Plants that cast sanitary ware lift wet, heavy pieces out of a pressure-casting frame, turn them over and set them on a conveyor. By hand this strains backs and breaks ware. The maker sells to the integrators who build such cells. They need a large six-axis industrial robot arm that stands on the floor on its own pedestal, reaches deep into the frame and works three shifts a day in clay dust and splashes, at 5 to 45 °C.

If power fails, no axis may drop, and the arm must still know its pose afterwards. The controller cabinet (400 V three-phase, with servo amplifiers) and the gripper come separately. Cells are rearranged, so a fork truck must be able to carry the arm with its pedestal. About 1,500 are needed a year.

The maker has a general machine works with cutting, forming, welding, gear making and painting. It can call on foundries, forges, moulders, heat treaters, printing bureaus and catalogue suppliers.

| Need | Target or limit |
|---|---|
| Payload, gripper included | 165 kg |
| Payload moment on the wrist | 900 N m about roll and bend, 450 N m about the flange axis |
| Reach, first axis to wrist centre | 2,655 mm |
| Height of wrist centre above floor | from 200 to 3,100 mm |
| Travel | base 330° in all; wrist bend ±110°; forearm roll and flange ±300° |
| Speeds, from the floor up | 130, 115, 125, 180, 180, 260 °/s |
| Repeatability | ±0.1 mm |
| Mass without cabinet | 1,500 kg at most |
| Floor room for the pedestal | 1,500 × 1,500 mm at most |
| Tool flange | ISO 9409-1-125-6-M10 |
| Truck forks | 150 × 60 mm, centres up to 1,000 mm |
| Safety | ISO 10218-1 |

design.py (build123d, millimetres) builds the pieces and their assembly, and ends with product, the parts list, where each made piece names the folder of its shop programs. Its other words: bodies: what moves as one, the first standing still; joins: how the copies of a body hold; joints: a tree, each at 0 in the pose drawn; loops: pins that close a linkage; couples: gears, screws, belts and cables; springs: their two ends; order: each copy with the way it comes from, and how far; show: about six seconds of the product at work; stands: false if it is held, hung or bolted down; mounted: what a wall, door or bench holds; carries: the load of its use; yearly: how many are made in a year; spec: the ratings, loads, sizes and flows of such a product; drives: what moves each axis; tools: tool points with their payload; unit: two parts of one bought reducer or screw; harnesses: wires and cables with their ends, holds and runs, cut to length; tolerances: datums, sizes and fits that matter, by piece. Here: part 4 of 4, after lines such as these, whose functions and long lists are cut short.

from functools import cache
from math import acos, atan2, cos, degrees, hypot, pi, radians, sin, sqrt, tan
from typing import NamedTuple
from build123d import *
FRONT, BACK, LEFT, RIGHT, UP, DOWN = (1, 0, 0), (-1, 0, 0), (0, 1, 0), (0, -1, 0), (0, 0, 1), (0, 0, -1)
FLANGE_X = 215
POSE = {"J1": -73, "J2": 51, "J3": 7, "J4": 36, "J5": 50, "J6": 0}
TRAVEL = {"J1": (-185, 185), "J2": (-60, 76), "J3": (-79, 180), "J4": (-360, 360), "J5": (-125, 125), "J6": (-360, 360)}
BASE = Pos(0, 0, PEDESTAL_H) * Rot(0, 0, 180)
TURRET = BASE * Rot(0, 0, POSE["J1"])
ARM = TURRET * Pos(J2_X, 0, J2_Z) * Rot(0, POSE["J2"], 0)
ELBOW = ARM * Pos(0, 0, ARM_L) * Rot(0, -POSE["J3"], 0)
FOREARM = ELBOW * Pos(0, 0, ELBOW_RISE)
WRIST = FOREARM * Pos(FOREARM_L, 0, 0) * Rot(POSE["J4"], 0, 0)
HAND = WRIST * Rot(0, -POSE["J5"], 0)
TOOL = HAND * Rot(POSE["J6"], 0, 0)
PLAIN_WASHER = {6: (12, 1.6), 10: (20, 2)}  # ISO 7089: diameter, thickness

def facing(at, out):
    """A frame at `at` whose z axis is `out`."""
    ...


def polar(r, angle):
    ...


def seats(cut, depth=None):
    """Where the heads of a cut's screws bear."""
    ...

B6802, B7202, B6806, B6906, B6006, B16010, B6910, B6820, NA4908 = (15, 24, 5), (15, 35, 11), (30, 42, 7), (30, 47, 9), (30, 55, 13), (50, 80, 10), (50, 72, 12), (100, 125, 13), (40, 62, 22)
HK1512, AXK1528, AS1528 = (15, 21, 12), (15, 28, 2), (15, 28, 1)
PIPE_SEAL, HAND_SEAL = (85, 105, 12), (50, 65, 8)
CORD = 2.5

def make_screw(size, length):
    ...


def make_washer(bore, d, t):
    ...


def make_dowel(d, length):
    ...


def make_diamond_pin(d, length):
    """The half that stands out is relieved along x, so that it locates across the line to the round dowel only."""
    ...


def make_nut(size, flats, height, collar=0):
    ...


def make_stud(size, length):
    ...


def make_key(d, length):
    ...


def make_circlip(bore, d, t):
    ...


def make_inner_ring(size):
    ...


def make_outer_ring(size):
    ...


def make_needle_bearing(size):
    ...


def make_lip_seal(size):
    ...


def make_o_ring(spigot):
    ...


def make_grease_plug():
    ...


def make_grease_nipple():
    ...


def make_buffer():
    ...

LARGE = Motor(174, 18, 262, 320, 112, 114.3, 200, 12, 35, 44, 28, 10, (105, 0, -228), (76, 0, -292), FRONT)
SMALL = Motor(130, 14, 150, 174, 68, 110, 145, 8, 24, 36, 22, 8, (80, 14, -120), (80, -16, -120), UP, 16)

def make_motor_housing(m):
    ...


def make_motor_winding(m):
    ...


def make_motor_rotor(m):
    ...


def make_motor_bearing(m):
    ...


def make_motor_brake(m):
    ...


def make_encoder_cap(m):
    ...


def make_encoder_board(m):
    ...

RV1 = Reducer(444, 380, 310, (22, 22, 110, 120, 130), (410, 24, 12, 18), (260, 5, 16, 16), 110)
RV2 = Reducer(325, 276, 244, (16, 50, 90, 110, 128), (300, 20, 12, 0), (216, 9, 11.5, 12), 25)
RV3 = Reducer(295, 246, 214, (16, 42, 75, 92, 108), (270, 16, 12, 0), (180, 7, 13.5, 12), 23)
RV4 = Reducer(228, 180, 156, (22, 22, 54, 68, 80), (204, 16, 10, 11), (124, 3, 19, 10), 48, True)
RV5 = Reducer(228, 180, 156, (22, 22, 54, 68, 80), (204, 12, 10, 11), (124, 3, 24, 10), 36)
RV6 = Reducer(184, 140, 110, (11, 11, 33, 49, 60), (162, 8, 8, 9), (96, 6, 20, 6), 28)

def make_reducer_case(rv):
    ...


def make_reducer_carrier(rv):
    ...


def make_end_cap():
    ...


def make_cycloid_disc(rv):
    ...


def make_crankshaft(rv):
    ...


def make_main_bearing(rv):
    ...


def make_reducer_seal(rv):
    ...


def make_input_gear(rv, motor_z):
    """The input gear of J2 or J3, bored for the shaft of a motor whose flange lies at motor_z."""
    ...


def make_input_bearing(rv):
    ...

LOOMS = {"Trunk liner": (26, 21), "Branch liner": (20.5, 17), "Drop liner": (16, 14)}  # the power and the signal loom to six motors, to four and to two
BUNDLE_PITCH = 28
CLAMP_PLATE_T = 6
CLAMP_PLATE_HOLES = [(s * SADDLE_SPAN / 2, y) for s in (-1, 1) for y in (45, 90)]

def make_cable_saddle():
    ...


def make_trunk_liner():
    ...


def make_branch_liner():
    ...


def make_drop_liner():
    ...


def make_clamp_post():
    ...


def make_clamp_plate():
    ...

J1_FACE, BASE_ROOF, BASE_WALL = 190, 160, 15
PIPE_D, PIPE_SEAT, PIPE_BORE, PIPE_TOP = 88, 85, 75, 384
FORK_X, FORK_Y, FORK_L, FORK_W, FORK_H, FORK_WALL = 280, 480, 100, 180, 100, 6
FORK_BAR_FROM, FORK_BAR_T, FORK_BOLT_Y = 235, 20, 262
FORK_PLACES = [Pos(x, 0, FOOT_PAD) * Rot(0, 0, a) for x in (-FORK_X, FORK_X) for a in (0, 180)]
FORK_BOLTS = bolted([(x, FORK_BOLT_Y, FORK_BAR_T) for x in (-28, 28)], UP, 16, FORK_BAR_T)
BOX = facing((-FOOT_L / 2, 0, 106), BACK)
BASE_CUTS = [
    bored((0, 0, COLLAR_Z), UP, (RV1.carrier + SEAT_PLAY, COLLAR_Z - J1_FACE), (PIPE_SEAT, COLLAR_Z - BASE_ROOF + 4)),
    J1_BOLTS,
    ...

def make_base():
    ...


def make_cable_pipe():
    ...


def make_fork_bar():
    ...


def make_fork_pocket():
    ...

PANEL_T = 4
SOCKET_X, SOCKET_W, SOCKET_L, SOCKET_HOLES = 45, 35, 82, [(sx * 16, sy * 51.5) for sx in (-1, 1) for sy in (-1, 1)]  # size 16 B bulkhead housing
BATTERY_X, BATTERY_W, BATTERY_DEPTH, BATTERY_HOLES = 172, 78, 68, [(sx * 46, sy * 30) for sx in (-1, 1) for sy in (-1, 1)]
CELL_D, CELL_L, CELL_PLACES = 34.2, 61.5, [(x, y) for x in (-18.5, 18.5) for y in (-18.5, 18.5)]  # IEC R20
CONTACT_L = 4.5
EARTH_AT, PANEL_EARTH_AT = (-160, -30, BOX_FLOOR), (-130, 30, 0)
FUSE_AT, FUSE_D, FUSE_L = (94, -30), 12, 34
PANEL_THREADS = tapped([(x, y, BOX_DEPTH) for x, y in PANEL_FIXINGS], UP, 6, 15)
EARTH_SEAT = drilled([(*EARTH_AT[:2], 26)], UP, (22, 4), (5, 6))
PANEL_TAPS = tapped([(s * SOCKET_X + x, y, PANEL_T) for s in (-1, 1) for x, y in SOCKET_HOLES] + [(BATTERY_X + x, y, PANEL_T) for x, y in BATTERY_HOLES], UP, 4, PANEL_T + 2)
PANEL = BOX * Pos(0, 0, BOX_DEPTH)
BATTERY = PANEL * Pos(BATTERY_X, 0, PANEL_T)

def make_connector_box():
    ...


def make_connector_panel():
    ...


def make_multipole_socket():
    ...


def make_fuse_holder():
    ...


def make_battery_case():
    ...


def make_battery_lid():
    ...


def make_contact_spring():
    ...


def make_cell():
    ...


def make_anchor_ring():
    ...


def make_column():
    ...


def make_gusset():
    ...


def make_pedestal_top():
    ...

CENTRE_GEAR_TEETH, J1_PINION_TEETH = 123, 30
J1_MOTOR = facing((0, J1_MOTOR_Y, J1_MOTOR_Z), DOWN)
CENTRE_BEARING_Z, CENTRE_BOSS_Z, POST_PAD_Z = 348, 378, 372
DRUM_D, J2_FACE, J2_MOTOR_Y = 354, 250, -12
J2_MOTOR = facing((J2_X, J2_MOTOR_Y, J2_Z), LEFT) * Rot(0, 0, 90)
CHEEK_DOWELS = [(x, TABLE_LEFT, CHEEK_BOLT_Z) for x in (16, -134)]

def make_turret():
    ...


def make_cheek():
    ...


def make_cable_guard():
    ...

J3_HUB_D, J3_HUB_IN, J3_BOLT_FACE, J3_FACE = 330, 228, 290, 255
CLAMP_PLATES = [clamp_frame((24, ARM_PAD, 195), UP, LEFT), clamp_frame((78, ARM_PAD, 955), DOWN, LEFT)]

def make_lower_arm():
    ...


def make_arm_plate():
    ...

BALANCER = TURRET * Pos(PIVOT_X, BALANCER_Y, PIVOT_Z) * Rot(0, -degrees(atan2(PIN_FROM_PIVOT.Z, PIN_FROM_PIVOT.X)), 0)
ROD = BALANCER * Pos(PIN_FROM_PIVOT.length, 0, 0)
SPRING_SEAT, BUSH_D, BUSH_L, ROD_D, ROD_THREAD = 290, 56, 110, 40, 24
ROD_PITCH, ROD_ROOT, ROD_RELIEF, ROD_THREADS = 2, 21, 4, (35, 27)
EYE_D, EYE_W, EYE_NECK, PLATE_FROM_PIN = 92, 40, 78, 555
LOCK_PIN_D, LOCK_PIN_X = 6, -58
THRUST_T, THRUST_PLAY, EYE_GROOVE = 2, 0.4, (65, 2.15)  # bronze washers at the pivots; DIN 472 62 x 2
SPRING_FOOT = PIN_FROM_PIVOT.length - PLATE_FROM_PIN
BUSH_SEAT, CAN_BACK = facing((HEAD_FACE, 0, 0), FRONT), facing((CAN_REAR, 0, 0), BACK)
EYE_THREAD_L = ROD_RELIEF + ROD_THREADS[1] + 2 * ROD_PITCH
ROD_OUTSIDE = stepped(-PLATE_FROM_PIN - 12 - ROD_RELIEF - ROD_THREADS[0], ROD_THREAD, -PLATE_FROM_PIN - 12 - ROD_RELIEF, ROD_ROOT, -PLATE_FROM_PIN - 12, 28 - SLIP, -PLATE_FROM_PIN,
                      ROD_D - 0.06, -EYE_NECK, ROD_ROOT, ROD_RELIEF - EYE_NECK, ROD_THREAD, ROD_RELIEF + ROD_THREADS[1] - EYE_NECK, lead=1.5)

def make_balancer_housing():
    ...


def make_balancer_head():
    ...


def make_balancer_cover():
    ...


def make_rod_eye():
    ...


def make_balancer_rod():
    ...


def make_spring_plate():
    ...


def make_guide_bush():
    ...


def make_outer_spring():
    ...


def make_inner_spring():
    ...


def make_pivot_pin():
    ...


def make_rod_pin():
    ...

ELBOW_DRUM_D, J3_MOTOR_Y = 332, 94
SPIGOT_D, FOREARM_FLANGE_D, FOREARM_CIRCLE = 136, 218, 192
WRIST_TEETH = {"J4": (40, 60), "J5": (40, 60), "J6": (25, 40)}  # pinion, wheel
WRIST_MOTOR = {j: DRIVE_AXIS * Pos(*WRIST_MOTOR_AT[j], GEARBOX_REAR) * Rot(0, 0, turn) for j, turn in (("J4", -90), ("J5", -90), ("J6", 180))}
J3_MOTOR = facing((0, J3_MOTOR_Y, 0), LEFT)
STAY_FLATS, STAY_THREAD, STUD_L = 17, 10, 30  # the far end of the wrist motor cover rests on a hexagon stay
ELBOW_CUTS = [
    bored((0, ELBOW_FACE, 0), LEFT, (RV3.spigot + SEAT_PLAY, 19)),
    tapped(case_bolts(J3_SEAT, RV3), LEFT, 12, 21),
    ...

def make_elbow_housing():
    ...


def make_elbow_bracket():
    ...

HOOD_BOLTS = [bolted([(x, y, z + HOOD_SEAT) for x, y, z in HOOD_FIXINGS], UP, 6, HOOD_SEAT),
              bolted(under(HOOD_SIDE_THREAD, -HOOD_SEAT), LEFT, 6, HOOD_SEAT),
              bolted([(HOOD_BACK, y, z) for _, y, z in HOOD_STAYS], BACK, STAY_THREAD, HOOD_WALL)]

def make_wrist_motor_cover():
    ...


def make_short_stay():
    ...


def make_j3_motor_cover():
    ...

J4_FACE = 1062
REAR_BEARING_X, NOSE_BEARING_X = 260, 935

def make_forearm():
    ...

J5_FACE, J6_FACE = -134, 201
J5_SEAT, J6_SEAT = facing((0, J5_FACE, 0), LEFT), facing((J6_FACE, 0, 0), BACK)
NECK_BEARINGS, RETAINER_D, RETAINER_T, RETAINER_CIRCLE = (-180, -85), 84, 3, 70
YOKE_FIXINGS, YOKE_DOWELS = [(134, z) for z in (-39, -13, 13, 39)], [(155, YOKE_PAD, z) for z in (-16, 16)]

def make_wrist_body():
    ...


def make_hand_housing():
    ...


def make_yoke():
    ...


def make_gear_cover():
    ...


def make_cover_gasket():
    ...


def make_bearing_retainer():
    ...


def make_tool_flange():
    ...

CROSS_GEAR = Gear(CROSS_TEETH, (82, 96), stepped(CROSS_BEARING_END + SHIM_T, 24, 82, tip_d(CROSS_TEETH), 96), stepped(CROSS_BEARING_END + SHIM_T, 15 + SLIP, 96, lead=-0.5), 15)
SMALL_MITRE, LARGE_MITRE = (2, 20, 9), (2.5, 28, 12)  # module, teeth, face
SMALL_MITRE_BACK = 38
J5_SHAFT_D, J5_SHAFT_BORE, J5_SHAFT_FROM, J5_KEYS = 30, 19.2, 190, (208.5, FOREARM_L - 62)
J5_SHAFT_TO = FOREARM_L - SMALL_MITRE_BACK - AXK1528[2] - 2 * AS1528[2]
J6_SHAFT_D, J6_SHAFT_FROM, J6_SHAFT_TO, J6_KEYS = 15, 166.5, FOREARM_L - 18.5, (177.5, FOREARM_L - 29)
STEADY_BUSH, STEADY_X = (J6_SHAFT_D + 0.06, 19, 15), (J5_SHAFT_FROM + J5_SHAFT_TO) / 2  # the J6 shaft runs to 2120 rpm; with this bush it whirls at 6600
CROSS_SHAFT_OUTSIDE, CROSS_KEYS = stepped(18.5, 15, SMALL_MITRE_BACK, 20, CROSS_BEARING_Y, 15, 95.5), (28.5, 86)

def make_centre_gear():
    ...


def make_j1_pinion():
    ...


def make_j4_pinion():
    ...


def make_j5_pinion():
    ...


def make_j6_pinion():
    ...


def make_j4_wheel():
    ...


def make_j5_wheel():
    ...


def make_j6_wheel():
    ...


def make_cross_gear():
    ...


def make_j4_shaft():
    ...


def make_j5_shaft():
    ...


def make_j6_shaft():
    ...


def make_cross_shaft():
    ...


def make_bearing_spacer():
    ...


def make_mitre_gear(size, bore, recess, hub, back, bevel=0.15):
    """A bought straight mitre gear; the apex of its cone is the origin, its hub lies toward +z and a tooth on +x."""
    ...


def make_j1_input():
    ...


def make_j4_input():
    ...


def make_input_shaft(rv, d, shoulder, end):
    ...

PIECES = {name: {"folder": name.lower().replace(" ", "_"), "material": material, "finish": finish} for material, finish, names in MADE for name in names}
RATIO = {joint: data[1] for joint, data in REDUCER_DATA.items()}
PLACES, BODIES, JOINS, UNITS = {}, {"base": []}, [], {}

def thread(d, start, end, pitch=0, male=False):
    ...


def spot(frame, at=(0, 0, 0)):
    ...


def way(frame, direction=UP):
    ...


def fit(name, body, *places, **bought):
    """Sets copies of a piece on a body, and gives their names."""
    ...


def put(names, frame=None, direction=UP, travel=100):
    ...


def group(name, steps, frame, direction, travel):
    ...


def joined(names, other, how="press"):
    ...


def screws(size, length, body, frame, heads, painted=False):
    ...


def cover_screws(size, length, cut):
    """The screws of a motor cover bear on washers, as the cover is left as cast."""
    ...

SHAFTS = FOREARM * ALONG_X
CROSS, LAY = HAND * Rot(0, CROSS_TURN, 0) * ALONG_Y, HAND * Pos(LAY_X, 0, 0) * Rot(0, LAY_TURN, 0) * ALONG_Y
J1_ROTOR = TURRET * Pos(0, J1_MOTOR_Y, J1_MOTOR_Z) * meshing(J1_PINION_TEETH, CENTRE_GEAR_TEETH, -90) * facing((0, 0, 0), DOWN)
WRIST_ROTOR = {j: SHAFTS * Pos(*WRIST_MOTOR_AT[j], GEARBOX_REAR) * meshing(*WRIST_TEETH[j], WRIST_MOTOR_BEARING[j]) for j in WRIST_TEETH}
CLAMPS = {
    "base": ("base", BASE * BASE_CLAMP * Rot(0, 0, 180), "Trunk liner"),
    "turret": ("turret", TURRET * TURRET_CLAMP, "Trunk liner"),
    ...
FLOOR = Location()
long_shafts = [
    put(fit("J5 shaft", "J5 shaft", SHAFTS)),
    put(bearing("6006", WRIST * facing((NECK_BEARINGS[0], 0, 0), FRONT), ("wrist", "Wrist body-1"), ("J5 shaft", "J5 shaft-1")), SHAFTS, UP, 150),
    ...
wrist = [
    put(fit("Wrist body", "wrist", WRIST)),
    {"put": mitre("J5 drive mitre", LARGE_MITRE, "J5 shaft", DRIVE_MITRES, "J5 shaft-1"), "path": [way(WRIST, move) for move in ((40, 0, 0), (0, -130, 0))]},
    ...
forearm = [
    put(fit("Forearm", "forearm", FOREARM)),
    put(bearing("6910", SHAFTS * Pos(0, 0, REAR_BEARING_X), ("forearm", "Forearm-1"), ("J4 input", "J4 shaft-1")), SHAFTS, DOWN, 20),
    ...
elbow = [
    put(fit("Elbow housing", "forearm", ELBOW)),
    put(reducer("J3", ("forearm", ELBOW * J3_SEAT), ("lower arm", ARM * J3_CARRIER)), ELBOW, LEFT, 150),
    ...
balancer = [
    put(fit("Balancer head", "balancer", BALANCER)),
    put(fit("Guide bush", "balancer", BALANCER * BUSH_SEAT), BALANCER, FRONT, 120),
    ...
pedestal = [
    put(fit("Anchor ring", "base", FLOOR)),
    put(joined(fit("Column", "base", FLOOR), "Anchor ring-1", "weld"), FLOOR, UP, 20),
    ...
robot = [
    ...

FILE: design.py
    *[step for cut in HOOD_BOLTS[:2] for step in cover_screws(6, 18, cut)],
    *cover_screws(STAY_THREAD, 25, HOOD_BOLTS[2]),

    *group("panel", [
        put(fit("Connector panel", "base", BASE * PANEL)),
        put(fit("Multipole socket", "base", *[BASE * PANEL * Pos(s * SOCKET_X, 0, PANEL_T) for s in (-1, 1)], bought="heavy-duty bulkhead socket, size 16 B, 40 pins, 500 V 16 A", material="aluminium", finish="grey paint", grams=260), BASE, BACK, 20),
        put(fit("Battery case", "base", BASE * BATTERY, bought="panel battery case 4 x D, 6 V", material="ABS", finish="black plastic", grams=150, threads=[thread(4, (0, 0, 4), (0, 0, -8))])
            + fit("Contact spring", "base", *[BASE * BATTERY * Pos(*at, 4 - CELL_L - CONTACT_L) for at in CELL_PLACES], bought="panel battery case 4 x D, 6 V", material="spring steel", finish="steel", flexible=True), BASE, BACK, 80),
        screws(4, 8, "base", BASE * PANEL, seats(PANEL_TAPS, -4)),
        screws(4, 5, "base", BASE * PANEL, [facing(PANEL_EARTH_AT, DOWN)]),
        put(fit("Fuse holder", "base", BASE * PANEL * Pos(*FUSE_AT, PANEL_T), bought="panel fuse holder M12x1 with a 5 x 20 fuse, 0.5 A", material="PBT-GF30", finish="black plastic",
                threads=[thread(FUSE_D, (0, 0, 0), (0, 0, -12), 1, True)]), BASE, BACK, 40),
        put(fit("Fuse holder nut", "base", BASE * PANEL * facing((*FUSE_AT, 0), DOWN), bought="ISO4035 M12x1"), BASE, FRONT, 40),
    ], BASE, BACK, 80),
    screws(6, 16, "base", BASE * BOX, seats(PANEL_THREADS, -PANEL_T)),
    put(fit("Cell", "base", *[BASE * BATTERY * facing((x, y, 4 - CELL_L * (x * y > 0)), UP if x * y > 0 else DOWN) for x, y in CELL_PLACES], bought="alkaline cell D, LR20, 1.5 V", material="steel", finish="#b07030 paint", grams=140), BASE, BACK, 70),
    put(fit("Battery lid", "base", BASE * BATTERY * Pos(0, 0, 4), bought="lid with contacts for a battery case 4 x D", material="ABS", finish="black plastic", grams=35), BASE, BACK, 10),
    screws(4, 12, "base", BASE * BATTERY, [Pos(0, 0, 8)]),
]
order = [*pedestal, *group("robot", robot, FLOOR, UP, 100), *[screws(20, 55, "base", BASE, [seat]) for seat in seats(BASE_CUTS[2])]]
for k, fork in enumerate(FORK_PLACES, 1):
    weldment = [put(fit("Fork bar", "base", BASE * fork)), put(joined(fit("Fork pocket", "base", BASE * fork * Pos(0, FORK_Y, FORK_BAR_T + FORK_H / 2)), f"Fork bar-{k}", "weld"), FLOOR, UP, 20)]
    order += [*group(f"fork pocket {k}", weldment, BASE * fork, LEFT, 100), screws(16, 45, "base", BASE * fork, seats(FORK_BOLTS))]
PIECES["Balancer rod"]["threads"] = [thread(ROD_THREAD, (0, 0, ROD_RELIEF - EYE_NECK), (0, 0, ROD_OUTSIDE[-1][1]), ROD_PITCH, True)]
PIECES["Rod eye"]["threads"] = [thread(ROD_THREAD, (-EYE_NECK, 0, 0), (EYE_THREAD_L - EYE_NECK, 0, 0), ROD_PITCH)]


# ---------------------------------------------------------------- wiring
# The controller's cabinet holds the supply, the six servo amplifiers, the brake outputs and the stop circuit, whose contactors cut the amplifiers.
#   400 V three-phase from each axis's fused amplifier, 16 A to J1, J2 and J3 and 7 A to J4, J5 and J6: power socket, sleeved loom, M23 plug
#   90 V DC, 0.4 A from each axis's brake output: two more cores to the same plug; the brakes close without it
#   5 V DC, 0.3 A and a serial pair from the axis card to each encoder: signal socket, cable with its screen on the shells, M17 plug
#   6 V DC from the four D cells through a 0.5 A fuse, looped from encoder to encoder, keeps the count of turns
#   PE from the power socket to each motor, and to the earth screws of connector box, panel and lower arm
# The robot works behind the cell's fence, whose gate switch lies in the stop circuit.
MOTORS = {"J1": (LARGE, TURRET * J1_MOTOR), "J2": (LARGE, TURRET * J2_MOTOR), "J3": (LARGE, ELBOW * J3_MOTOR), **{j: (SMALL, ELBOW * at) for j, at in WRIST_MOTOR.items()}}
MOTOR_AMPS = {LARGE: 16, SMALL: 7}  # at standstill torque, which no cycle asks of all six motors at once
FREE_LENGTHS = {  # of the power and the signal loom, up to each clamp or plug
    "base": (285, 285), "turret": (690, 690), "table": (560, 485), "cheek": (285, 270), "shoulder": (535, 520), "arm": (768, 768), "elbow": (610, 610),
    "gearbox": (365, 360), "J1": (315, 405), "J2": (320, 405), "J3": (185, 295), "J4": (375, 380), "J5": (450, 470), "J6": (275, 330)}
ENCODER_CORES = [("+5V", "red", 0.3), ("0V", "black", 0.3), ("DATA+", "white", 0.05), ("DATA-", "blue", 0.05)]


def harness(name, s, plug, extra_ends, extra_runs, **breakouts):
    """One of the two looms that lie side by side; s is -1 for power and 1 for signals."""
    half = s * BUNDLE_PITCH / 2
    led = lambda frame, *points: [spot(frame, at) for at in points]
    length = lambda run: FREE_LENGTHS[run][s > 0]
    ends = {"socket": {"on": "Connector panel-1", "drawn": f"Multipole socket-{1 + (s > 0)}", "by": "heavy-duty 40", "amps": 16, "mm2": 4,
                       "at": spot(BASE * PANEL, (s * SOCKET_X, 0, PANEL_T - 6)), "out": way(BASE, FRONT), "fitted_in_place": True, "keyed": "coding pins"}, **extra_ends}
    for j, (m, frame) in MOTORS.items():
        on = UNITS[f"{j} motor"][0].replace("stator", "encoder cap" if s > 0 and m == LARGE else "stator")
        ends[j] = {"on": on, "by": plug, "at": spot(frame, m.signal if s > 0 else m.power), "out": way(frame, m.plug_way), "keyed": "axis label and length"}
    liners = [name for name, _, _ in JOINS if "liner" in name]
    holds = {clip: {"by": copy, "at": spot(frame, (half, 0, LOOMS[liner][s > 0] / 2)), "along": way(frame, LEFT)}
             for copy, (clip, (_, frame, liner)) in zip(liners, CLAMPS.items())}
    sleeved = [
        "turret", length("cheek"), *led(TURRET, (45 + half, 290, 436 - half / 2)),
        "cheek", length("shoulder"), *led(ARM, (104 + half, 366, -180), (104 + half, 366, -70), (62 + half, 358, 60)),
        "shoulder", length("arm"), *led(ARM, (40 + half, 338, 320), (71 + half, 337, 460), (73 + half, 337, 700)),
        "arm", length("elbow"), *led(ARM, (96 + half, 360, 1050), (170 + half, 410, 1160)), *led(ELBOW, (290, 385, 170 - half)),
        "elbow", length("gearbox"), *led(ELBOW, (270 + half, 125 - half / 2, 110)), "gearbox"]
    runs = [
        *extra_runs,
        {"via": ["socket", length("base"), "base", length("turret"), *led(BASE, (-70, half, 85), (0, half, 180)), *led(TURRET, (half, 0, 370)), "turret"], "cover": "braid"},
        {"via": sleeved, "cover": "grey sleeve"},
        {"via": ["turret", length("table"), *led(TURRET, (60 + half, 215, 440), (105, 250 - half, 410), (128 - half, 170, 392), (108 - half, 40, 392)), "table"], "cover": "sleeve"},
    ]
    drops = {
        "J1": led(TURRET, (200, -135, 450), (208, -153 - half, 570)), "J2": led(TURRET, (215, -180, 392), (290, -250 - 2 * half, 420)),
        "J3": led(ELBOW, (225 + half, -100 - 2 * half, 5)), "J4": led(ELBOW, (190, -105, 35), (138, -122 - half / 2, 115)),
        "J5": led(ELBOW, (175, -70, 20), (134, -20, 45), (128 - half / 2, 80 - half / 2, 96)), "J6": led(ELBOW, (170, -90, 40), (124, -108 - half / 2, 105))}
    runs += [{"via": ["table" if j in ("J1", "J2") else "gearbox", length(j), *points, j], "cover": "braid" if s > 0 else "sleeve"} for j, points in drops.items()]
    return {"name": name, "after": "Cheek-1", "ends": ends, "holds": {**holds, **breakouts}, "runs": runs}


def phases(j):
    amps = MOTOR_AMPS[MOTORS[j][0]]
    return [(1, f"{j} U", "brown", amps), (2, f"{j} V", "black", amps), (3, f"{j} W", "grey", amps), (4, "PE", "green-yellow", 0)]


def motor_wires(k, j):
    """The brake's pair; a large motor's cores are single too, since a cable so thick would not bear the twist of J1."""
    cores = [(pin, net, 0.5, colour, 0.4) for pin, net, colour in ((5, f"{j} BRAKE+", "red"), (6, f"{j} BRAKE-", "blue"))]
    cores += [(pin, net, 4, colour, load) for pin, net, colour, load in phases(j) if MOTORS[j][0] == LARGE]
    return [[net, f"socket.{6 * k + pin}", f"{j}.{pin}", f"{mm2} mm2 flex 600 V {colour}", load] for pin, net, mm2, colour, load in cores]


def motor_cable(k, j):
    return {"kind": "4x1.5 torsion robot cable 600 V", "d": 7.5, "from": "socket", "to": j, "cores": [[net, str(6 * k + pin), str(pin), colour, load] for pin, net, colour, load in phases(j)]}


def encoder_cable(k, j):
    return {"kind": "2x2x0.5 screened twisted-pair torsion robot cable", "d": 7, "from": "socket", "to": j,
            "cores": [[f"{j} {net}", str(4 * k + pin), str(pin), colour, load] for pin, (net, colour, load) in enumerate(ENCODER_CORES, 1)]}


def earth_ring(on, size, seat, out):
    return {"on": on, "by": f"ring M{size}", "at": spot(seat), "out": way(seat, out), "row": way(seat)}


EARTHS = {"box": earth_ring("Connector box-1", 6, BASE * BOX * seats(EARTH_SEAT)[0], FRONT),
          "panel": earth_ring("Connector panel-1", 4, BASE * PANEL * facing(PANEL_EARTH_AT, DOWN), FRONT),
          "lower arm": earth_ring("Painted screw M8x14-4", 8, ARM * CLAMP_PLATES[0] * Pos(*CLAMP_PLATE_HOLES[3], CLAMP_PLATE_T), (*polar(1, -118), 0))}
CELLS = {"cells": {"on": "Battery case-1", "by": "solder", "at": spot(BASE * BATTERY, (-BATTERY_W / 2, 24, -55)), "out": way(BASE * BOX, BACK), "row": way(BASE * BOX, LEFT), "pitch": 12},
         "fuse": {"on": "Fuse holder-1", "by": "solder", "at": spot(BASE * PANEL, (*FUSE_AT, PANEL_T - FUSE_L)), "out": way(BASE * BOX, DOWN), "row": way(BASE * BOX, LEFT), "pitch": 5}}
CELL_FORK = {"at": spot(BASE * BOX, (84, 0, 2)), "along": way(BASE * BOX, DOWN)}
CELL_RUNS = [["cells", 75, "fork"], ["fuse", 75, "fork"], ["fork", 190, spot(BASE * BOX, (32, 14, -60)), "base"]]
harnesses = [
    {**harness("Power", -1, "M23 6", EARTHS, [["box", 165, "socket"], ["panel", 95, "socket"], ["lower arm", 90, "shoulder"]]),
     "cables": [motor_cable(k, j) for k, j in enumerate(MOTORS) if MOTORS[j][0] == SMALL],
     "wires": [wire for k, j in enumerate(MOTORS) for wire in motor_wires(k, j)] + [["PE", f"socket.{40 - k}", f"{end}.1", "4 mm2 flex green-yellow"] for k, end in enumerate(EARTHS)]},
    {**harness("Signal", 1, "M17 6", CELLS, CELL_RUNS, fork=CELL_FORK), "cables": [encoder_cable(k, j) for k, j in enumerate(MOTORS)],
     "wires": [["+6V cells", "cells.1", "fuse.1", "AWG24 flex red", 0.01]]
              + [[net, a, b, f"AWG24 flex {colour}", 0.01] for net, colour, source, pin in (("+6V", "red", "fuse.2", 5), ("0V cells", "black", "cells.2", 6))
                 for pins in [[source, *[f"{j}.{pin}" for j in MOTORS]]] for a, b in zip(pins, pins[1:])]},
]


def placed(name, piece):
    return [place * piece for place in PLACES[name]]


if __name__ == "__main__":
    assembly = Compound(children=[
        *placed("Anchor ring", make_anchor_ring()),  # Anchor ring
        *placed("Column", make_column()),  # Column
        *placed("Gusset", make_gusset()),  # Gusset
        *placed("Pedestal top", make_pedestal_top()),  # Pedestal top
        *placed("Fork bar", make_fork_bar()),  # Fork bar
        *placed("Fork pocket", make_fork_pocket()),  # Fork pocket
        *placed("Base", make_base()),  # Base
        *placed("Connector box", make_connector_box()),  # Connector box
        *placed("Connector panel", make_connector_panel()),  # Connector panel
        *placed("Cable pipe", make_cable_pipe()),  # Cable pipe
        *placed("Bearing retainer", make_bearing_retainer()),  # Bearing retainer
        *placed("Bearing spacer", make_bearing_spacer()),  # Bearing spacer
        *placed("Turret", make_turret()),  # Turret
        *placed("Cheek", make_cheek()),  # Cheek
        *placed("Lower arm", make_lower_arm()),  # Lower arm
        *placed("Balancer housing", make_balancer_housing()),  # Balancer housing
        *placed("Balancer head", make_balancer_head()),  # Balancer head
        *placed("Rod eye", make_rod_eye()),  # Rod eye
        *placed("Elbow housing", make_elbow_housing()),  # Elbow housing
        *placed("Wrist body", make_wrist_body()),  # Wrist body
        *placed("Yoke", make_yoke()),  # Yoke
        *placed("Forearm", make_forearm()),  # Forearm
        *placed("Hand housing", make_hand_housing()),  # Hand housing
        *placed("Cable saddle", make_cable_saddle()),  # Cable saddle
        *placed("Clamp post", make_clamp_post()),  # Clamp post
        *placed("Cable guard", make_cable_guard()),  # Cable guard
        *placed("Elbow bracket", make_elbow_bracket()),  # Elbow bracket
        *placed("Wrist motor cover", make_wrist_motor_cover()),  # Wrist motor cover
        *placed("J3 motor cover", make_j3_motor_cover()),  # J3 motor cover
        *placed("Clamp plate", make_clamp_plate()),  # Clamp plate
        *placed("Arm plate", make_arm_plate()),  # Arm plate
        *placed("Balancer cover", make_balancer_cover()),  # Balancer cover
        *placed("Gear cover", make_gear_cover()),  # Gear cover
        *placed("Trunk liner", make_trunk_liner()),  # Trunk liner
        *placed("Branch liner", make_branch_liner()),  # Branch liner
        *placed("Drop liner", make_drop_liner()),  # Drop liner
        *placed("Cover gasket", make_cover_gasket()),  # Cover gasket
        *placed("Short stay", make_short_stay()),  # Short stay
        *placed("Balancer rod", make_balancer_rod()),  # Balancer rod
        *placed("Pivot pin", make_pivot_pin()),  # Pivot pin
        *placed("Rod pin", make_rod_pin()),  # Rod pin
        *placed("J4 shaft", make_j4_shaft()),  # J4 shaft
        *placed("Cross shaft", make_cross_shaft()),  # Cross shaft
        *placed("J5 shaft", make_j5_shaft()),  # J5 shaft
        *placed("J6 shaft", make_j6_shaft()),  # J6 shaft
        *placed("Spring plate", make_spring_plate()),  # Spring plate
        *placed("Tool flange", make_tool_flange()),  # Tool flange
        *placed("Guide bush", make_guide_bush()),  # Guide bush
        *placed("Outer spring", make_outer_spring()),  # Outer spring
        *placed("Inner spring", make_inner_spring()),  # Inner spring
        *placed("Centre gear", make_centre_gear()),  # Centre gear
        *placed("J1 pinion", make_j1_pinion()),  # J1 pinion
        *placed("J4 pinion", make_j4_pinion()),  # J4 pinion
        *placed("J5 pinion", make_j5_pinion()),  # J5 pinion
        *placed("J6 pinion", make_j6_pinion()),  # J6 pinion
        *placed("J4 wheel", make_j4_wheel()),  # J4 wheel
        *placed("J5 wheel", make_j5_wheel()),  # J5 wheel
        *placed("J6 wheel", make_j6_wheel()),  # J6 wheel
        *placed("Cross gear", make_cross_gear()),  # Cross gear
        *placed("Large motor O-ring", make_o_ring(LARGE.pilot)),  # Large motor O-ring
        *placed("Large motor bearing", make_motor_bearing(LARGE)),  # Large motor bearing
        *placed("Large motor brake", make_motor_brake(LARGE)),  # Large motor brake
        *placed("Large motor encoder board", make_encoder_board(LARGE)),  # Large motor encoder board
        *placed("Large motor encoder cap", make_encoder_cap(LARGE)),  # Large motor encoder cap
        *placed("Large motor rotor", make_motor_rotor(LARGE)),  # Large motor rotor
        *placed("Large motor stator", make_motor_housing(LARGE)),  # Large motor stator
        *placed("Large motor winding", make_motor_winding(LARGE)),  # Large motor winding
        *placed("Small motor O-ring", make_o_ring(SMALL.pilot)),  # Small motor O-ring
        *placed("Small motor bearing", make_motor_bearing(SMALL)),  # Small motor bearing
        *placed("Small motor brake", make_motor_brake(SMALL)),  # Small motor brake
        *placed("Small motor encoder board", make_encoder_board(SMALL)),  # Small motor encoder board
        *placed("Small motor encoder cap", make_encoder_cap(SMALL)),  # Small motor encoder cap
        *placed("Small motor rotor", make_motor_rotor(SMALL)),  # Small motor rotor
        *placed("Small motor stator", make_motor_housing(SMALL)),  # Small motor stator
        *placed("Small motor winding", make_motor_winding(SMALL)),  # Small motor winding
        *placed("Battery case", make_battery_case()),  # Battery case
        *placed("Battery lid", make_battery_lid()),  # Battery lid
        *placed("Bearing 7202 inner ring", make_inner_ring(B7202)),  # Bearing 7202 inner ring
        *placed("Bearing 7202 outer ring", make_outer_ring(B7202)),  # Bearing 7202 outer ring
        *placed("Bearing 6006 inner ring", make_inner_ring(B6006)),  # Bearing 6006 inner ring
        *placed("Bearing 6006 outer ring", make_outer_ring(B6006)),  # Bearing 6006 outer ring
        *placed("Bearing 6802 inner ring", make_inner_ring(B6802)),  # Bearing 6802 inner ring
        *placed("Bearing 6802 outer ring", make_outer_ring(B6802)),  # Bearing 6802 outer ring
        *placed("Bearing 6806 inner ring", make_inner_ring(B6806)),  # Bearing 6806 inner ring
        *placed("Bearing 6806 outer ring", make_outer_ring(B6806)),  # Bearing 6806 outer ring
        *placed("Bearing 16010 inner ring", make_inner_ring(B16010)),  # Bearing 16010 inner ring
        *placed("Bearing 16010 outer ring", make_outer_ring(B16010)),  # Bearing 16010 outer ring
        *placed("Bearing 6820 inner ring", make_inner_ring(B6820)),  # Bearing 6820 inner ring
        *placed("Bearing 6820 outer ring", make_outer_ring(B6820)),  # Bearing 6820 outer ring
        *placed("Bearing 6906 inner ring", make_inner_ring(B6906)),  # Bearing 6906 inner ring
        *placed("Bearing 6906 outer ring", make_outer_ring(B6906)),  # Bearing 6906 outer ring
        *placed("Bearing 6910 inner ring", make_inner_ring(B6910)),  # Bearing 6910 inner ring
        *placed("Bearing 6910 outer ring", make_outer_ring(B6910)),  # Bearing 6910 outer ring
        *placed("Bearing NA4908 inner ring", make_inner_ring(NA4908)),  # Bearing NA4908 inner ring
        *placed("Bearing NA4908 outer ring", make_outer_ring(NA4908)),  # Bearing NA4908 outer ring
        *placed("Needle bearing HK1512", make_needle_bearing(HK1512)),  # Needle bearing HK1512
        *placed("Thrust cage AXK1528", make_washer(15.1, *AXK1528[1:])),  # Thrust cage AXK1528
        *placed("Thrust race AS1528", make_washer(15.1, *AS1528[1:])),  # Thrust race AS1528
        *placed("Bore circlip", make_circlip(30.4, 37, 1.5)),  # Bore circlip
        *placed("Buffer", make_buffer()),  # Buffer
        *placed("Cell", make_cell()),  # Cell
        *placed("Contact spring", make_contact_spring()),  # Contact spring
        *placed("Diamond pin 8x20", make_diamond_pin(8, 20)),  # Diamond pin 8x20
        *placed("Diamond pin 16x30", make_diamond_pin(16, 30)),  # Diamond pin 16x30
        *placed("Dowel 8x20", make_dowel(8, 20)),  # Dowel 8x20
        *placed("Dowel 16x30", make_dowel(16, 30)),  # Dowel 16x30
        *placed("Dowel 20x30", make_dowel(20, 30)),  # Dowel 20x30
        *placed("End cap", make_end_cap()),  # End cap
        *placed("Eye circlip", make_circlip(54, 65, 2)),  # Eye circlip
        *placed("Forearm O-ring", make_o_ring(SPIGOT_D + 1.6 * CORD)),  # Forearm O-ring
        *placed("Fuse holder", make_fuse_holder()),  # Fuse holder
        *placed("Fuse holder nut", make_nut(12, 18, 6)),  # Fuse holder nut
        *placed("Grease nipple", make_grease_nipple()),  # Grease nipple
        *placed("Grease plug", make_grease_plug()),  # Grease plug
        *placed("Hand seal", make_lip_seal(HAND_SEAL)),  # Hand seal
        *placed("J1 reducer O-ring", make_o_ring(RV1.spigot)),  # J1 reducer O-ring
        *placed("J1 reducer carrier", make_reducer_carrier(RV1)),  # J1 reducer carrier
        *placed("J1 reducer case", make_reducer_case(RV1)),  # J1 reducer case
        *placed("J1 reducer crankshaft", make_crankshaft(RV1)),  # J1 reducer crankshaft
        *placed("J1 reducer disc", make_cycloid_disc(RV1)),  # J1 reducer disc
        *placed("J1 reducer input", make_j1_input()),  # J1 reducer input
        *placed("J1 reducer main bearing", make_main_bearing(RV1)),  # J1 reducer main bearing
        *placed("J1 reducer seal", make_reducer_seal(RV1)),  # J1 reducer seal
        *placed("J2 reducer O-ring", make_o_ring(RV2.spigot)),  # J2 reducer O-ring
        *placed("J2 reducer carrier", make_reducer_carrier(RV2)),  # J2 reducer carrier
        *placed("J2 reducer case", make_reducer_case(RV2)),  # J2 reducer case
        *placed("J2 reducer crankshaft", make_crankshaft(RV2)),  # J2 reducer crankshaft
        *placed("J2 reducer disc", make_cycloid_disc(RV2)),  # J2 reducer disc
        *placed("J2 reducer input", make_input_gear(RV2, J2_FACE - J2_MOTOR_Y)),  # J2 reducer input
        *placed("J2 reducer main bearing", make_main_bearing(RV2)),  # J2 reducer main bearing
        *placed("J2 reducer seal", make_reducer_seal(RV2)),  # J2 reducer seal
        *placed("J3 reducer O-ring", make_o_ring(RV3.spigot)),  # J3 reducer O-ring
        *placed("J3 reducer carrier", make_reducer_carrier(RV3)),  # J3 reducer carrier
        *placed("J3 reducer case", make_reducer_case(RV3)),  # J3 reducer case
        *placed("J3 reducer crankshaft", make_crankshaft(RV3)),  # J3 reducer crankshaft
        *placed("J3 reducer disc", make_cycloid_disc(RV3)),  # J3 reducer disc
        *placed("J3 reducer input", make_input_gear(RV3, J3_FACE - J3_MOTOR_Y)),  # J3 reducer input
        *placed("J3 reducer main bearing", make_main_bearing(RV3)),  # J3 reducer main bearing
        *placed("J3 reducer seal", make_reducer_seal(RV3)),  # J3 reducer seal
        *placed("J4 reducer O-ring", make_o_ring(RV4.spigot)),  # J4 reducer O-ring
        *placed("J4 reducer carrier", make_reducer_carrier(RV4)),  # J4 reducer carrier
        *placed("J4 reducer case", make_reducer_case(RV4)),  # J4 reducer case
        *placed("J4 reducer crankshaft", make_crankshaft(RV4)),  # J4 reducer crankshaft
        *placed("J4 reducer disc", make_cycloid_disc(RV4)),  # J4 reducer disc
        *placed("J4 reducer input", make_j4_input()),  # J4 reducer input
        *placed("J4 reducer main bearing", make_main_bearing(RV4)),  # J4 reducer main bearing
        *placed("J4 reducer seal", make_reducer_seal(RV4)),  # J4 reducer seal
        *placed("J4 snap ring", make_circlip(48.8, 53.4, 1.5)),  # J4 snap ring
        *placed("J5 drive mitre", make_mitre_gear(LARGE_MITRE, 30, 39, 54, 72)),  # J5 drive mitre
        *placed("J5 driven mitre", make_mitre_gear(LARGE_MITRE, 20, 31, B16010[0], 52, 0.02)),  # J5 driven mitre
        *placed("J5 reducer O-ring", make_o_ring(RV5.spigot)),  # J5 reducer O-ring
        *placed("J5 reducer carrier", make_reducer_carrier(RV5)),  # J5 reducer carrier
        *placed("J5 reducer case", make_reducer_case(RV5)),  # J5 reducer case
        *placed("J5 reducer crankshaft", make_crankshaft(RV5)),  # J5 reducer crankshaft
        *placed("J5 reducer disc", make_cycloid_disc(RV5)),  # J5 reducer disc
        *placed("J5 reducer input", make_input_shaft(RV5, 20, 82, 102)),  # J5 reducer input
        *placed("J5 reducer input bearing", make_input_bearing(RV5)),  # J5 reducer input bearing
        *placed("J5 reducer main bearing", make_main_bearing(RV5)),  # J5 reducer main bearing
        *placed("J5 reducer seal", make_reducer_seal(RV5)),  # J5 reducer seal
        *placed("J6 mitre", make_mitre_gear(SMALL_MITRE, 15, 18.5, B6906[0], SMALL_MITRE_BACK)),  # J6 mitre
        *placed("J6 reducer O-ring", make_o_ring(RV6.spigot)),  # J6 reducer O-ring
        *placed("J6 reducer carrier", make_reducer_carrier(RV6)),  # J6 reducer carrier
        *placed("J6 reducer case", make_reducer_case(RV6)),  # J6 reducer case
        *placed("J6 reducer crankshaft", make_crankshaft(RV6)),  # J6 reducer crankshaft
        *placed("J6 reducer disc", make_cycloid_disc(RV6)),  # J6 reducer disc
        *placed("J6 reducer input", make_input_shaft(RV6, 15, 63, 82)),  # J6 reducer input
        *placed("J6 reducer input bearing", make_input_bearing(RV6)),  # J6 reducer input bearing
        *placed("J6 reducer main bearing", make_main_bearing(RV6)),  # J6 reducer main bearing
        *placed("J6 reducer seal", make_reducer_seal(RV6)),  # J6 reducer seal
        *placed("Key 5x5x14", make_key(15, 14)),  # Key 5x5x14
        *placed("Key 6x4x18", make_key(30, 18)),  # Key 6x4x18
        *placed("Key 6x6x18", make_key(50, 18)),  # Key 6x6x18
        *placed("Lock pin", make_circlip(3.6, LOCK_PIN_D, EYE_W)),  # Lock pin
        *placed("Multipole socket", make_multipole_socket()),  # Multipole socket
        *placed("Painted screw M5x8", make_screw(5, 8)),  # Painted screw M5x8
        *placed("Painted screw M5x12", make_screw(5, 12)),  # Painted screw M5x12
        *placed("Painted screw M8x14", make_screw(8, 14)),  # Painted screw M8x14
        *placed("Painted screw M8x16", make_screw(8, 16)),  # Painted screw M8x16
        *placed("Painted screw M10x35", make_screw(10, 35)),  # Painted screw M10x35
        *placed("Painted screw M12x160", make_screw(12, 160)),  # Painted screw M12x160
        *placed("Pin circlip", make_circlip(37.5, 46.3, 1.75)),  # Pin circlip
        *placed("Pipe O-ring", make_o_ring(PIPE_SEAT)),  # Pipe O-ring
        *placed("Pipe circlip", make_circlip(83, 89.8, 2.5)),  # Pipe circlip
        *placed("Pipe seal", make_lip_seal(PIPE_SEAL)),  # Pipe seal
        *placed("Rod nut", make_nut(24, 36, 21.5, 28.7)),  # Rod nut
        *placed("Screw M4x5", make_screw(4, 5)),  # Screw M4x5
        *placed("Screw M4x8", make_screw(4, 8)),  # Screw M4x8
        *placed("Screw M4x12", make_screw(4, 12)),  # Screw M4x12
        *placed("Screw M5x12", make_screw(5, 12)),  # Screw M5x12
        *placed("Screw M6x10", make_screw(6, 10)),  # Screw M6x10
        *placed("Screw M6x16", make_screw(6, 16)),  # Screw M6x16
        *placed("Screw M6x18", make_screw(6, 18)),  # Screw M6x18
        *placed("Screw M6x20", make_screw(6, 20)),  # Screw M6x20
        *placed("Screw M8x16", make_screw(8, 16)),  # Screw M8x16
        *placed("Screw M8x20", make_screw(8, 20)),  # Screw M8x20
        *placed("Screw M8x25", make_screw(8, 25)),  # Screw M8x25
        *placed("Screw M8x30", make_screw(8, 30)),  # Screw M8x30
        *placed("Screw M8x45", make_screw(8, 45)),  # Screw M8x45
        *placed("Screw M8x70", make_screw(8, 70)),  # Screw M8x70
        *placed("Screw M10x25", make_screw(10, 25)),  # Screw M10x25
        *placed("Screw M10x35", make_screw(10, 35)),  # Screw M10x35
        *placed("Screw M10x40", make_screw(10, 40)),  # Screw M10x40
        *placed("Screw M10x85", make_screw(10, 85)),  # Screw M10x85
        *placed("Screw M10x130", make_screw(10, 130)),  # Screw M10x130
        *placed("Screw M12x35", make_screw(12, 35)),  # Screw M12x35
        *placed("Screw M12x50", make_screw(12, 50)),  # Screw M12x50
        *placed("Screw M12x55", make_screw(12, 55)),  # Screw M12x55
        *placed("Screw M12x60", make_screw(12, 60)),  # Screw M12x60
        *placed("Screw M12x70", make_screw(12, 70)),  # Screw M12x70
        *placed("Screw M12x90", make_screw(12, 90)),  # Screw M12x90
        *placed("Screw M16x45", make_screw(16, 45)),  # Screw M16x45
        *placed("Screw M16x60", make_screw(16, 60)),  # Screw M16x60
        *placed("Screw M20x55", make_screw(20, 55)),  # Screw M20x55
        *placed("Shaft circlip", make_circlip(29.2, 33.8, 1.5)),  # Shaft circlip
        *placed("Steady bush", make_washer(*STEADY_BUSH)),  # Steady bush
        *placed("Stud", make_stud(STAY_THREAD, STUD_L)),  # Stud
        *placed("Thrust washer", make_washer(40.2, 60, THRUST_T)),  # Thrust washer
        *placed("Washer 5x22x2", make_washer(5.4, 22, 2)),  # Washer 5x22x2
        *placed("Washer 8x32x3", make_washer(8.4, 32, 3)),  # Washer 8x32x3
        *placed("Washer 10x43x4", make_washer(10.4, 43, 4)),  # Washer 10x43x4
        *placed("Washer 15x18x2", make_washer(15.1, 18, 2)),  # Washer 15x18x2
        *placed("Washer 30x34x2", make_washer(30.1, 34, 2)),  # Washer 30x34x2
        *placed("Washer 50x57x2", make_washer(50.1, 57, 2)),  # Washer 50x57x2
        *placed("Washer 50x57x5", make_washer(50.1, 57, 5)),  # Washer 50x57x5
        *placed("Washer M6", make_washer(6.4, *PLAIN_WASHER[6])),  # Washer M6
        *placed("Washer M10", make_washer(10.5, *PLAIN_WASHER[10])),  # Washer M10
    ])


def hinge(name, on, frame, axis=UP, moves=None):
    return {"name": name, "type": "hinge", "on": on, "moves": moves or name, "at": spot(frame), "axis": way(frame, axis)}


def robot_axis(name, on, moves, frame, axis):
    held = {"after": {other: 0 for other in POSE if other != name}} if name in WRIST_TEETH else {}
    return {**hinge(name, on, frame, axis, moves), "range": [end - POSE[name] for end in TRAVEL[name]], **held}


def gears(follows, drive, ratio, *between):
    return {"follows": follows, "drive": drive, "ratio": ratio, "between": list(between)}


def keyed(gear, shaft, frame, d, z):
    return {"between": [gear, shaft], "at": spot(frame, (d / 2, 0, z)), "axis": way(frame)}


def dowel_holes(places, inward, d):
    """Dowel holes are reamed in one set-up with their seat, and held to a close position."""
    return {"general": "ISO 2768-mK", "features": [{"at": list(Vector(at) + Vector(inward) * d / 2), "d": d, "size": "H7", "position": 0.03} for at in places]}


def pose(seconds, *angles):
    return {"move": {name: angle - POSE[name] for name, angle in zip(POSE, angles)}, "seconds": seconds}


product = {
    "name": "Six-axis industrial robot, 165 kg payload, 2655 mm reach, on a pedestal",
    "yearly": 1500,
    "pieces": PIECES,
    "bodies": BODIES,
    "joins": JOINS,
    "joints": [
        robot_axis("J1", "base", "turret", TURRET * Pos(0, 0, J1_FACE + 60), UP),
        robot_axis("J2", "turret", "lower arm", ARM * Pos(0, J2_FACE - 50, 0), LEFT),
        robot_axis("J3", "lower arm", "forearm", ELBOW * Pos(0, J3_FACE - 50, 0), RIGHT),
        robot_axis("J4", "forearm", "wrist", FOREARM * Pos(J4_FACE - 40, 0, 0), FRONT),
        robot_axis("J5", "wrist", "hand", HAND, RIGHT),
        robot_axis("J6", "hand", "flange", HAND * Pos(J6_FACE, 0, 0), FRONT),
        hinge("balancer swing", "turret", BALANCER, LEFT, "balancer"),
        {"name": "balancer stroke", "type": "slide", "on": "balancer", "moves": "rod", "at": spot(BALANCER * BUSH_SEAT), "axis": way(BALANCER, FRONT), "range": [-112, 96]},
        hinge("J1 input", "turret", TURRET * Pos(0, 0, CENTRE_BEARING_Z)),
        hinge("J1 rotor", "turret", J1_ROTOR, DOWN),
        hinge("J2 rotor", "turret", TURRET * J2_MOTOR),
        hinge("J3 rotor", "forearm", ELBOW * J3_MOTOR),
        hinge("J4 input", "forearm", SHAFTS * Pos(0, 0, REAR_BEARING_X)),
        hinge("J5 input", "wrist", WRIST * J5_SEAT, DOWN),
        hinge("J5 shaft", "wrist", WRIST * Pos(NECK_BEARINGS[0], 0, 0), FRONT),
        hinge("J6 input", "hand", HAND * J6_SEAT, DOWN),
        hinge("J6 lay shaft", "hand", LAY),
        hinge("J6 cross shaft", "wrist", CROSS),
        hinge("J6 cross gear", "hand", CROSS * Pos(0, 0, CROSS_KEYS[1])),
        hinge("J6 shaft", "wrist", SHAFTS * Pos(0, 0, J5_SHAFT_TO)),
        hinge("J5 wheel", "forearm", SHAFTS * Pos(0, 0, J5_KEYS[0])),
        hinge("J6 wheel", "forearm", SHAFTS * Pos(0, 0, J6_KEYS[0])),
        *[hinge(f"{j} rotor", "forearm", frame) for j, frame in WRIST_ROTOR.items()],
    ],
    "loops": [
        {"between": ["rod", "lower arm"], "at": spot(ROD), "axis": way(ROD, LEFT)},
        keyed("J5 wheel", "J5 shaft", SHAFTS, J5_SHAFT_D, J5_KEYS[0]),
        keyed("J6 wheel", "J6 shaft", SHAFTS, J6_SHAFT_D, J6_KEYS[0]),
        keyed("J6 cross gear", "J6 cross shaft", CROSS, CROSS_GEAR.shaft, CROSS_KEYS[1]),
    ],

    "couples": [
        *[{**gears(f"{j} rotor" if j in ("J2", "J3") else f"{j} input", j, -RATIO[j] if j == "J1" else RATIO[j], f"{j} reducer input-1", f"{j} reducer carrier-1"), "unit": True} for j in POSE],
        gears("J1 rotor", "J1 input", -CENTRE_GEAR_TEETH / J1_PINION_TEETH, "J1 pinion-1", "Centre gear-1"),
        gears("J5 shaft", "J5 input", 1, "J5 drive mitre-1", "J5 driven mitre-1"),
        gears("J6 lay shaft", "J6 input", -1, "J6 mitre-3", "J6 mitre-4"),
        gears("J6 cross gear", "J6 lay shaft", -1, "Cross gear-2", "Cross gear-1"),
        gears("J6 shaft", "J6 cross shaft", 1, "J6 mitre-2", "J6 mitre-1"),
        *[gears(f"{j} rotor", "J4 input" if j == "J4" else f"{j} wheel", -wheel_teeth / pinion_teeth, f"{j} pinion-1", f"{j} wheel-1") for j, (pinion_teeth, wheel_teeth) in WRIST_TEETH.items()],
    ],
    "springs": [{"copy": name, "from": ["rod", spot(BALANCER, (SPRING_FOOT, 0, 0))], "to": ["balancer", spot(BALANCER, (SPRING_SEAT, 0, 0))]} for name in ("Outer spring-1", "Inner spring-1")],
    # Rated is the lesser of the reducer's rating and the motor's torque through gearing at 80%. The balancer gives 5750 of the 8650 N m at full stretch, and leaves J2 4500 at most.
    # Buffers meet cast lugs 2 to 4 degrees past the ranges of J2 and J3; the other axes have the controller's limits only.
    "drives": [
        {"joint": "J1", "by": UNITS["J1 motor"], "rated": 3100, "peak": 7800, "speed": 130, "brake": True},
        {"joint": "J2", "by": UNITS["J2 motor"], "rated": 4800, "peak": 12000, "speed": 115, "brake": True},
        {"joint": "J3", "by": UNITS["J3 motor"], "rated": 3724, "peak": 9300, "speed": 125, "brake": True},
        {"joint": "J4", "by": UNITS["J4 motor"], "rated": 1150, "peak": 3000, "speed": 180, "brake": True},
        {"joint": "J5", "by": UNITS["J5 motor"], "rated": 1150, "peak": 3000, "speed": 180, "brake": True, "with": "J4"},
        {"joint": "J6", "by": UNITS["J6 motor"], "rated": 600, "peak": 1500, "speed": 260, "brake": True, "with": "J5"},  # it turns with J4 too
    ],
    "tools": [{"on": "Tool flange-1", "at": spot(TOOL, (FLANGE_X, 0, 0)), "payload_kg": 165}],
    "carries": [{"on": ["Tool flange-1"], "newtons": 1620}],
    "tolerances": {"Turret": dowel_holes(CHEEK_DOWELS, RIGHT, 16), "Cheek": dowel_holes(CHEEK_DOWELS, LEFT, 16),
                   "Hand housing": dowel_holes(YOKE_DOWELS, LEFT, 8), "Yoke": dowel_holes(YOKE_DOWELS, RIGHT, 8)},
    "harnesses": harnesses,
    "order": order,
    "show": [pose(1, -73, 15, -22, 30, 40, 0), pose(1.3, -10, -25, -5, 0, -20, 180), pose(1.3, 20, 35, 10, 0, -65, 90), pose(1.2, -35, -5, 15, -90, -30, -60), pose(1.4, *POSE.values())],
    "stands": False,
    "mounted": ["Anchor ring-1"],  # its anchors belong to the floor
    "spec": {"grams": 1090000 + 240000, "mates": [["Tool flange-1", "PCD 125"]]},
}
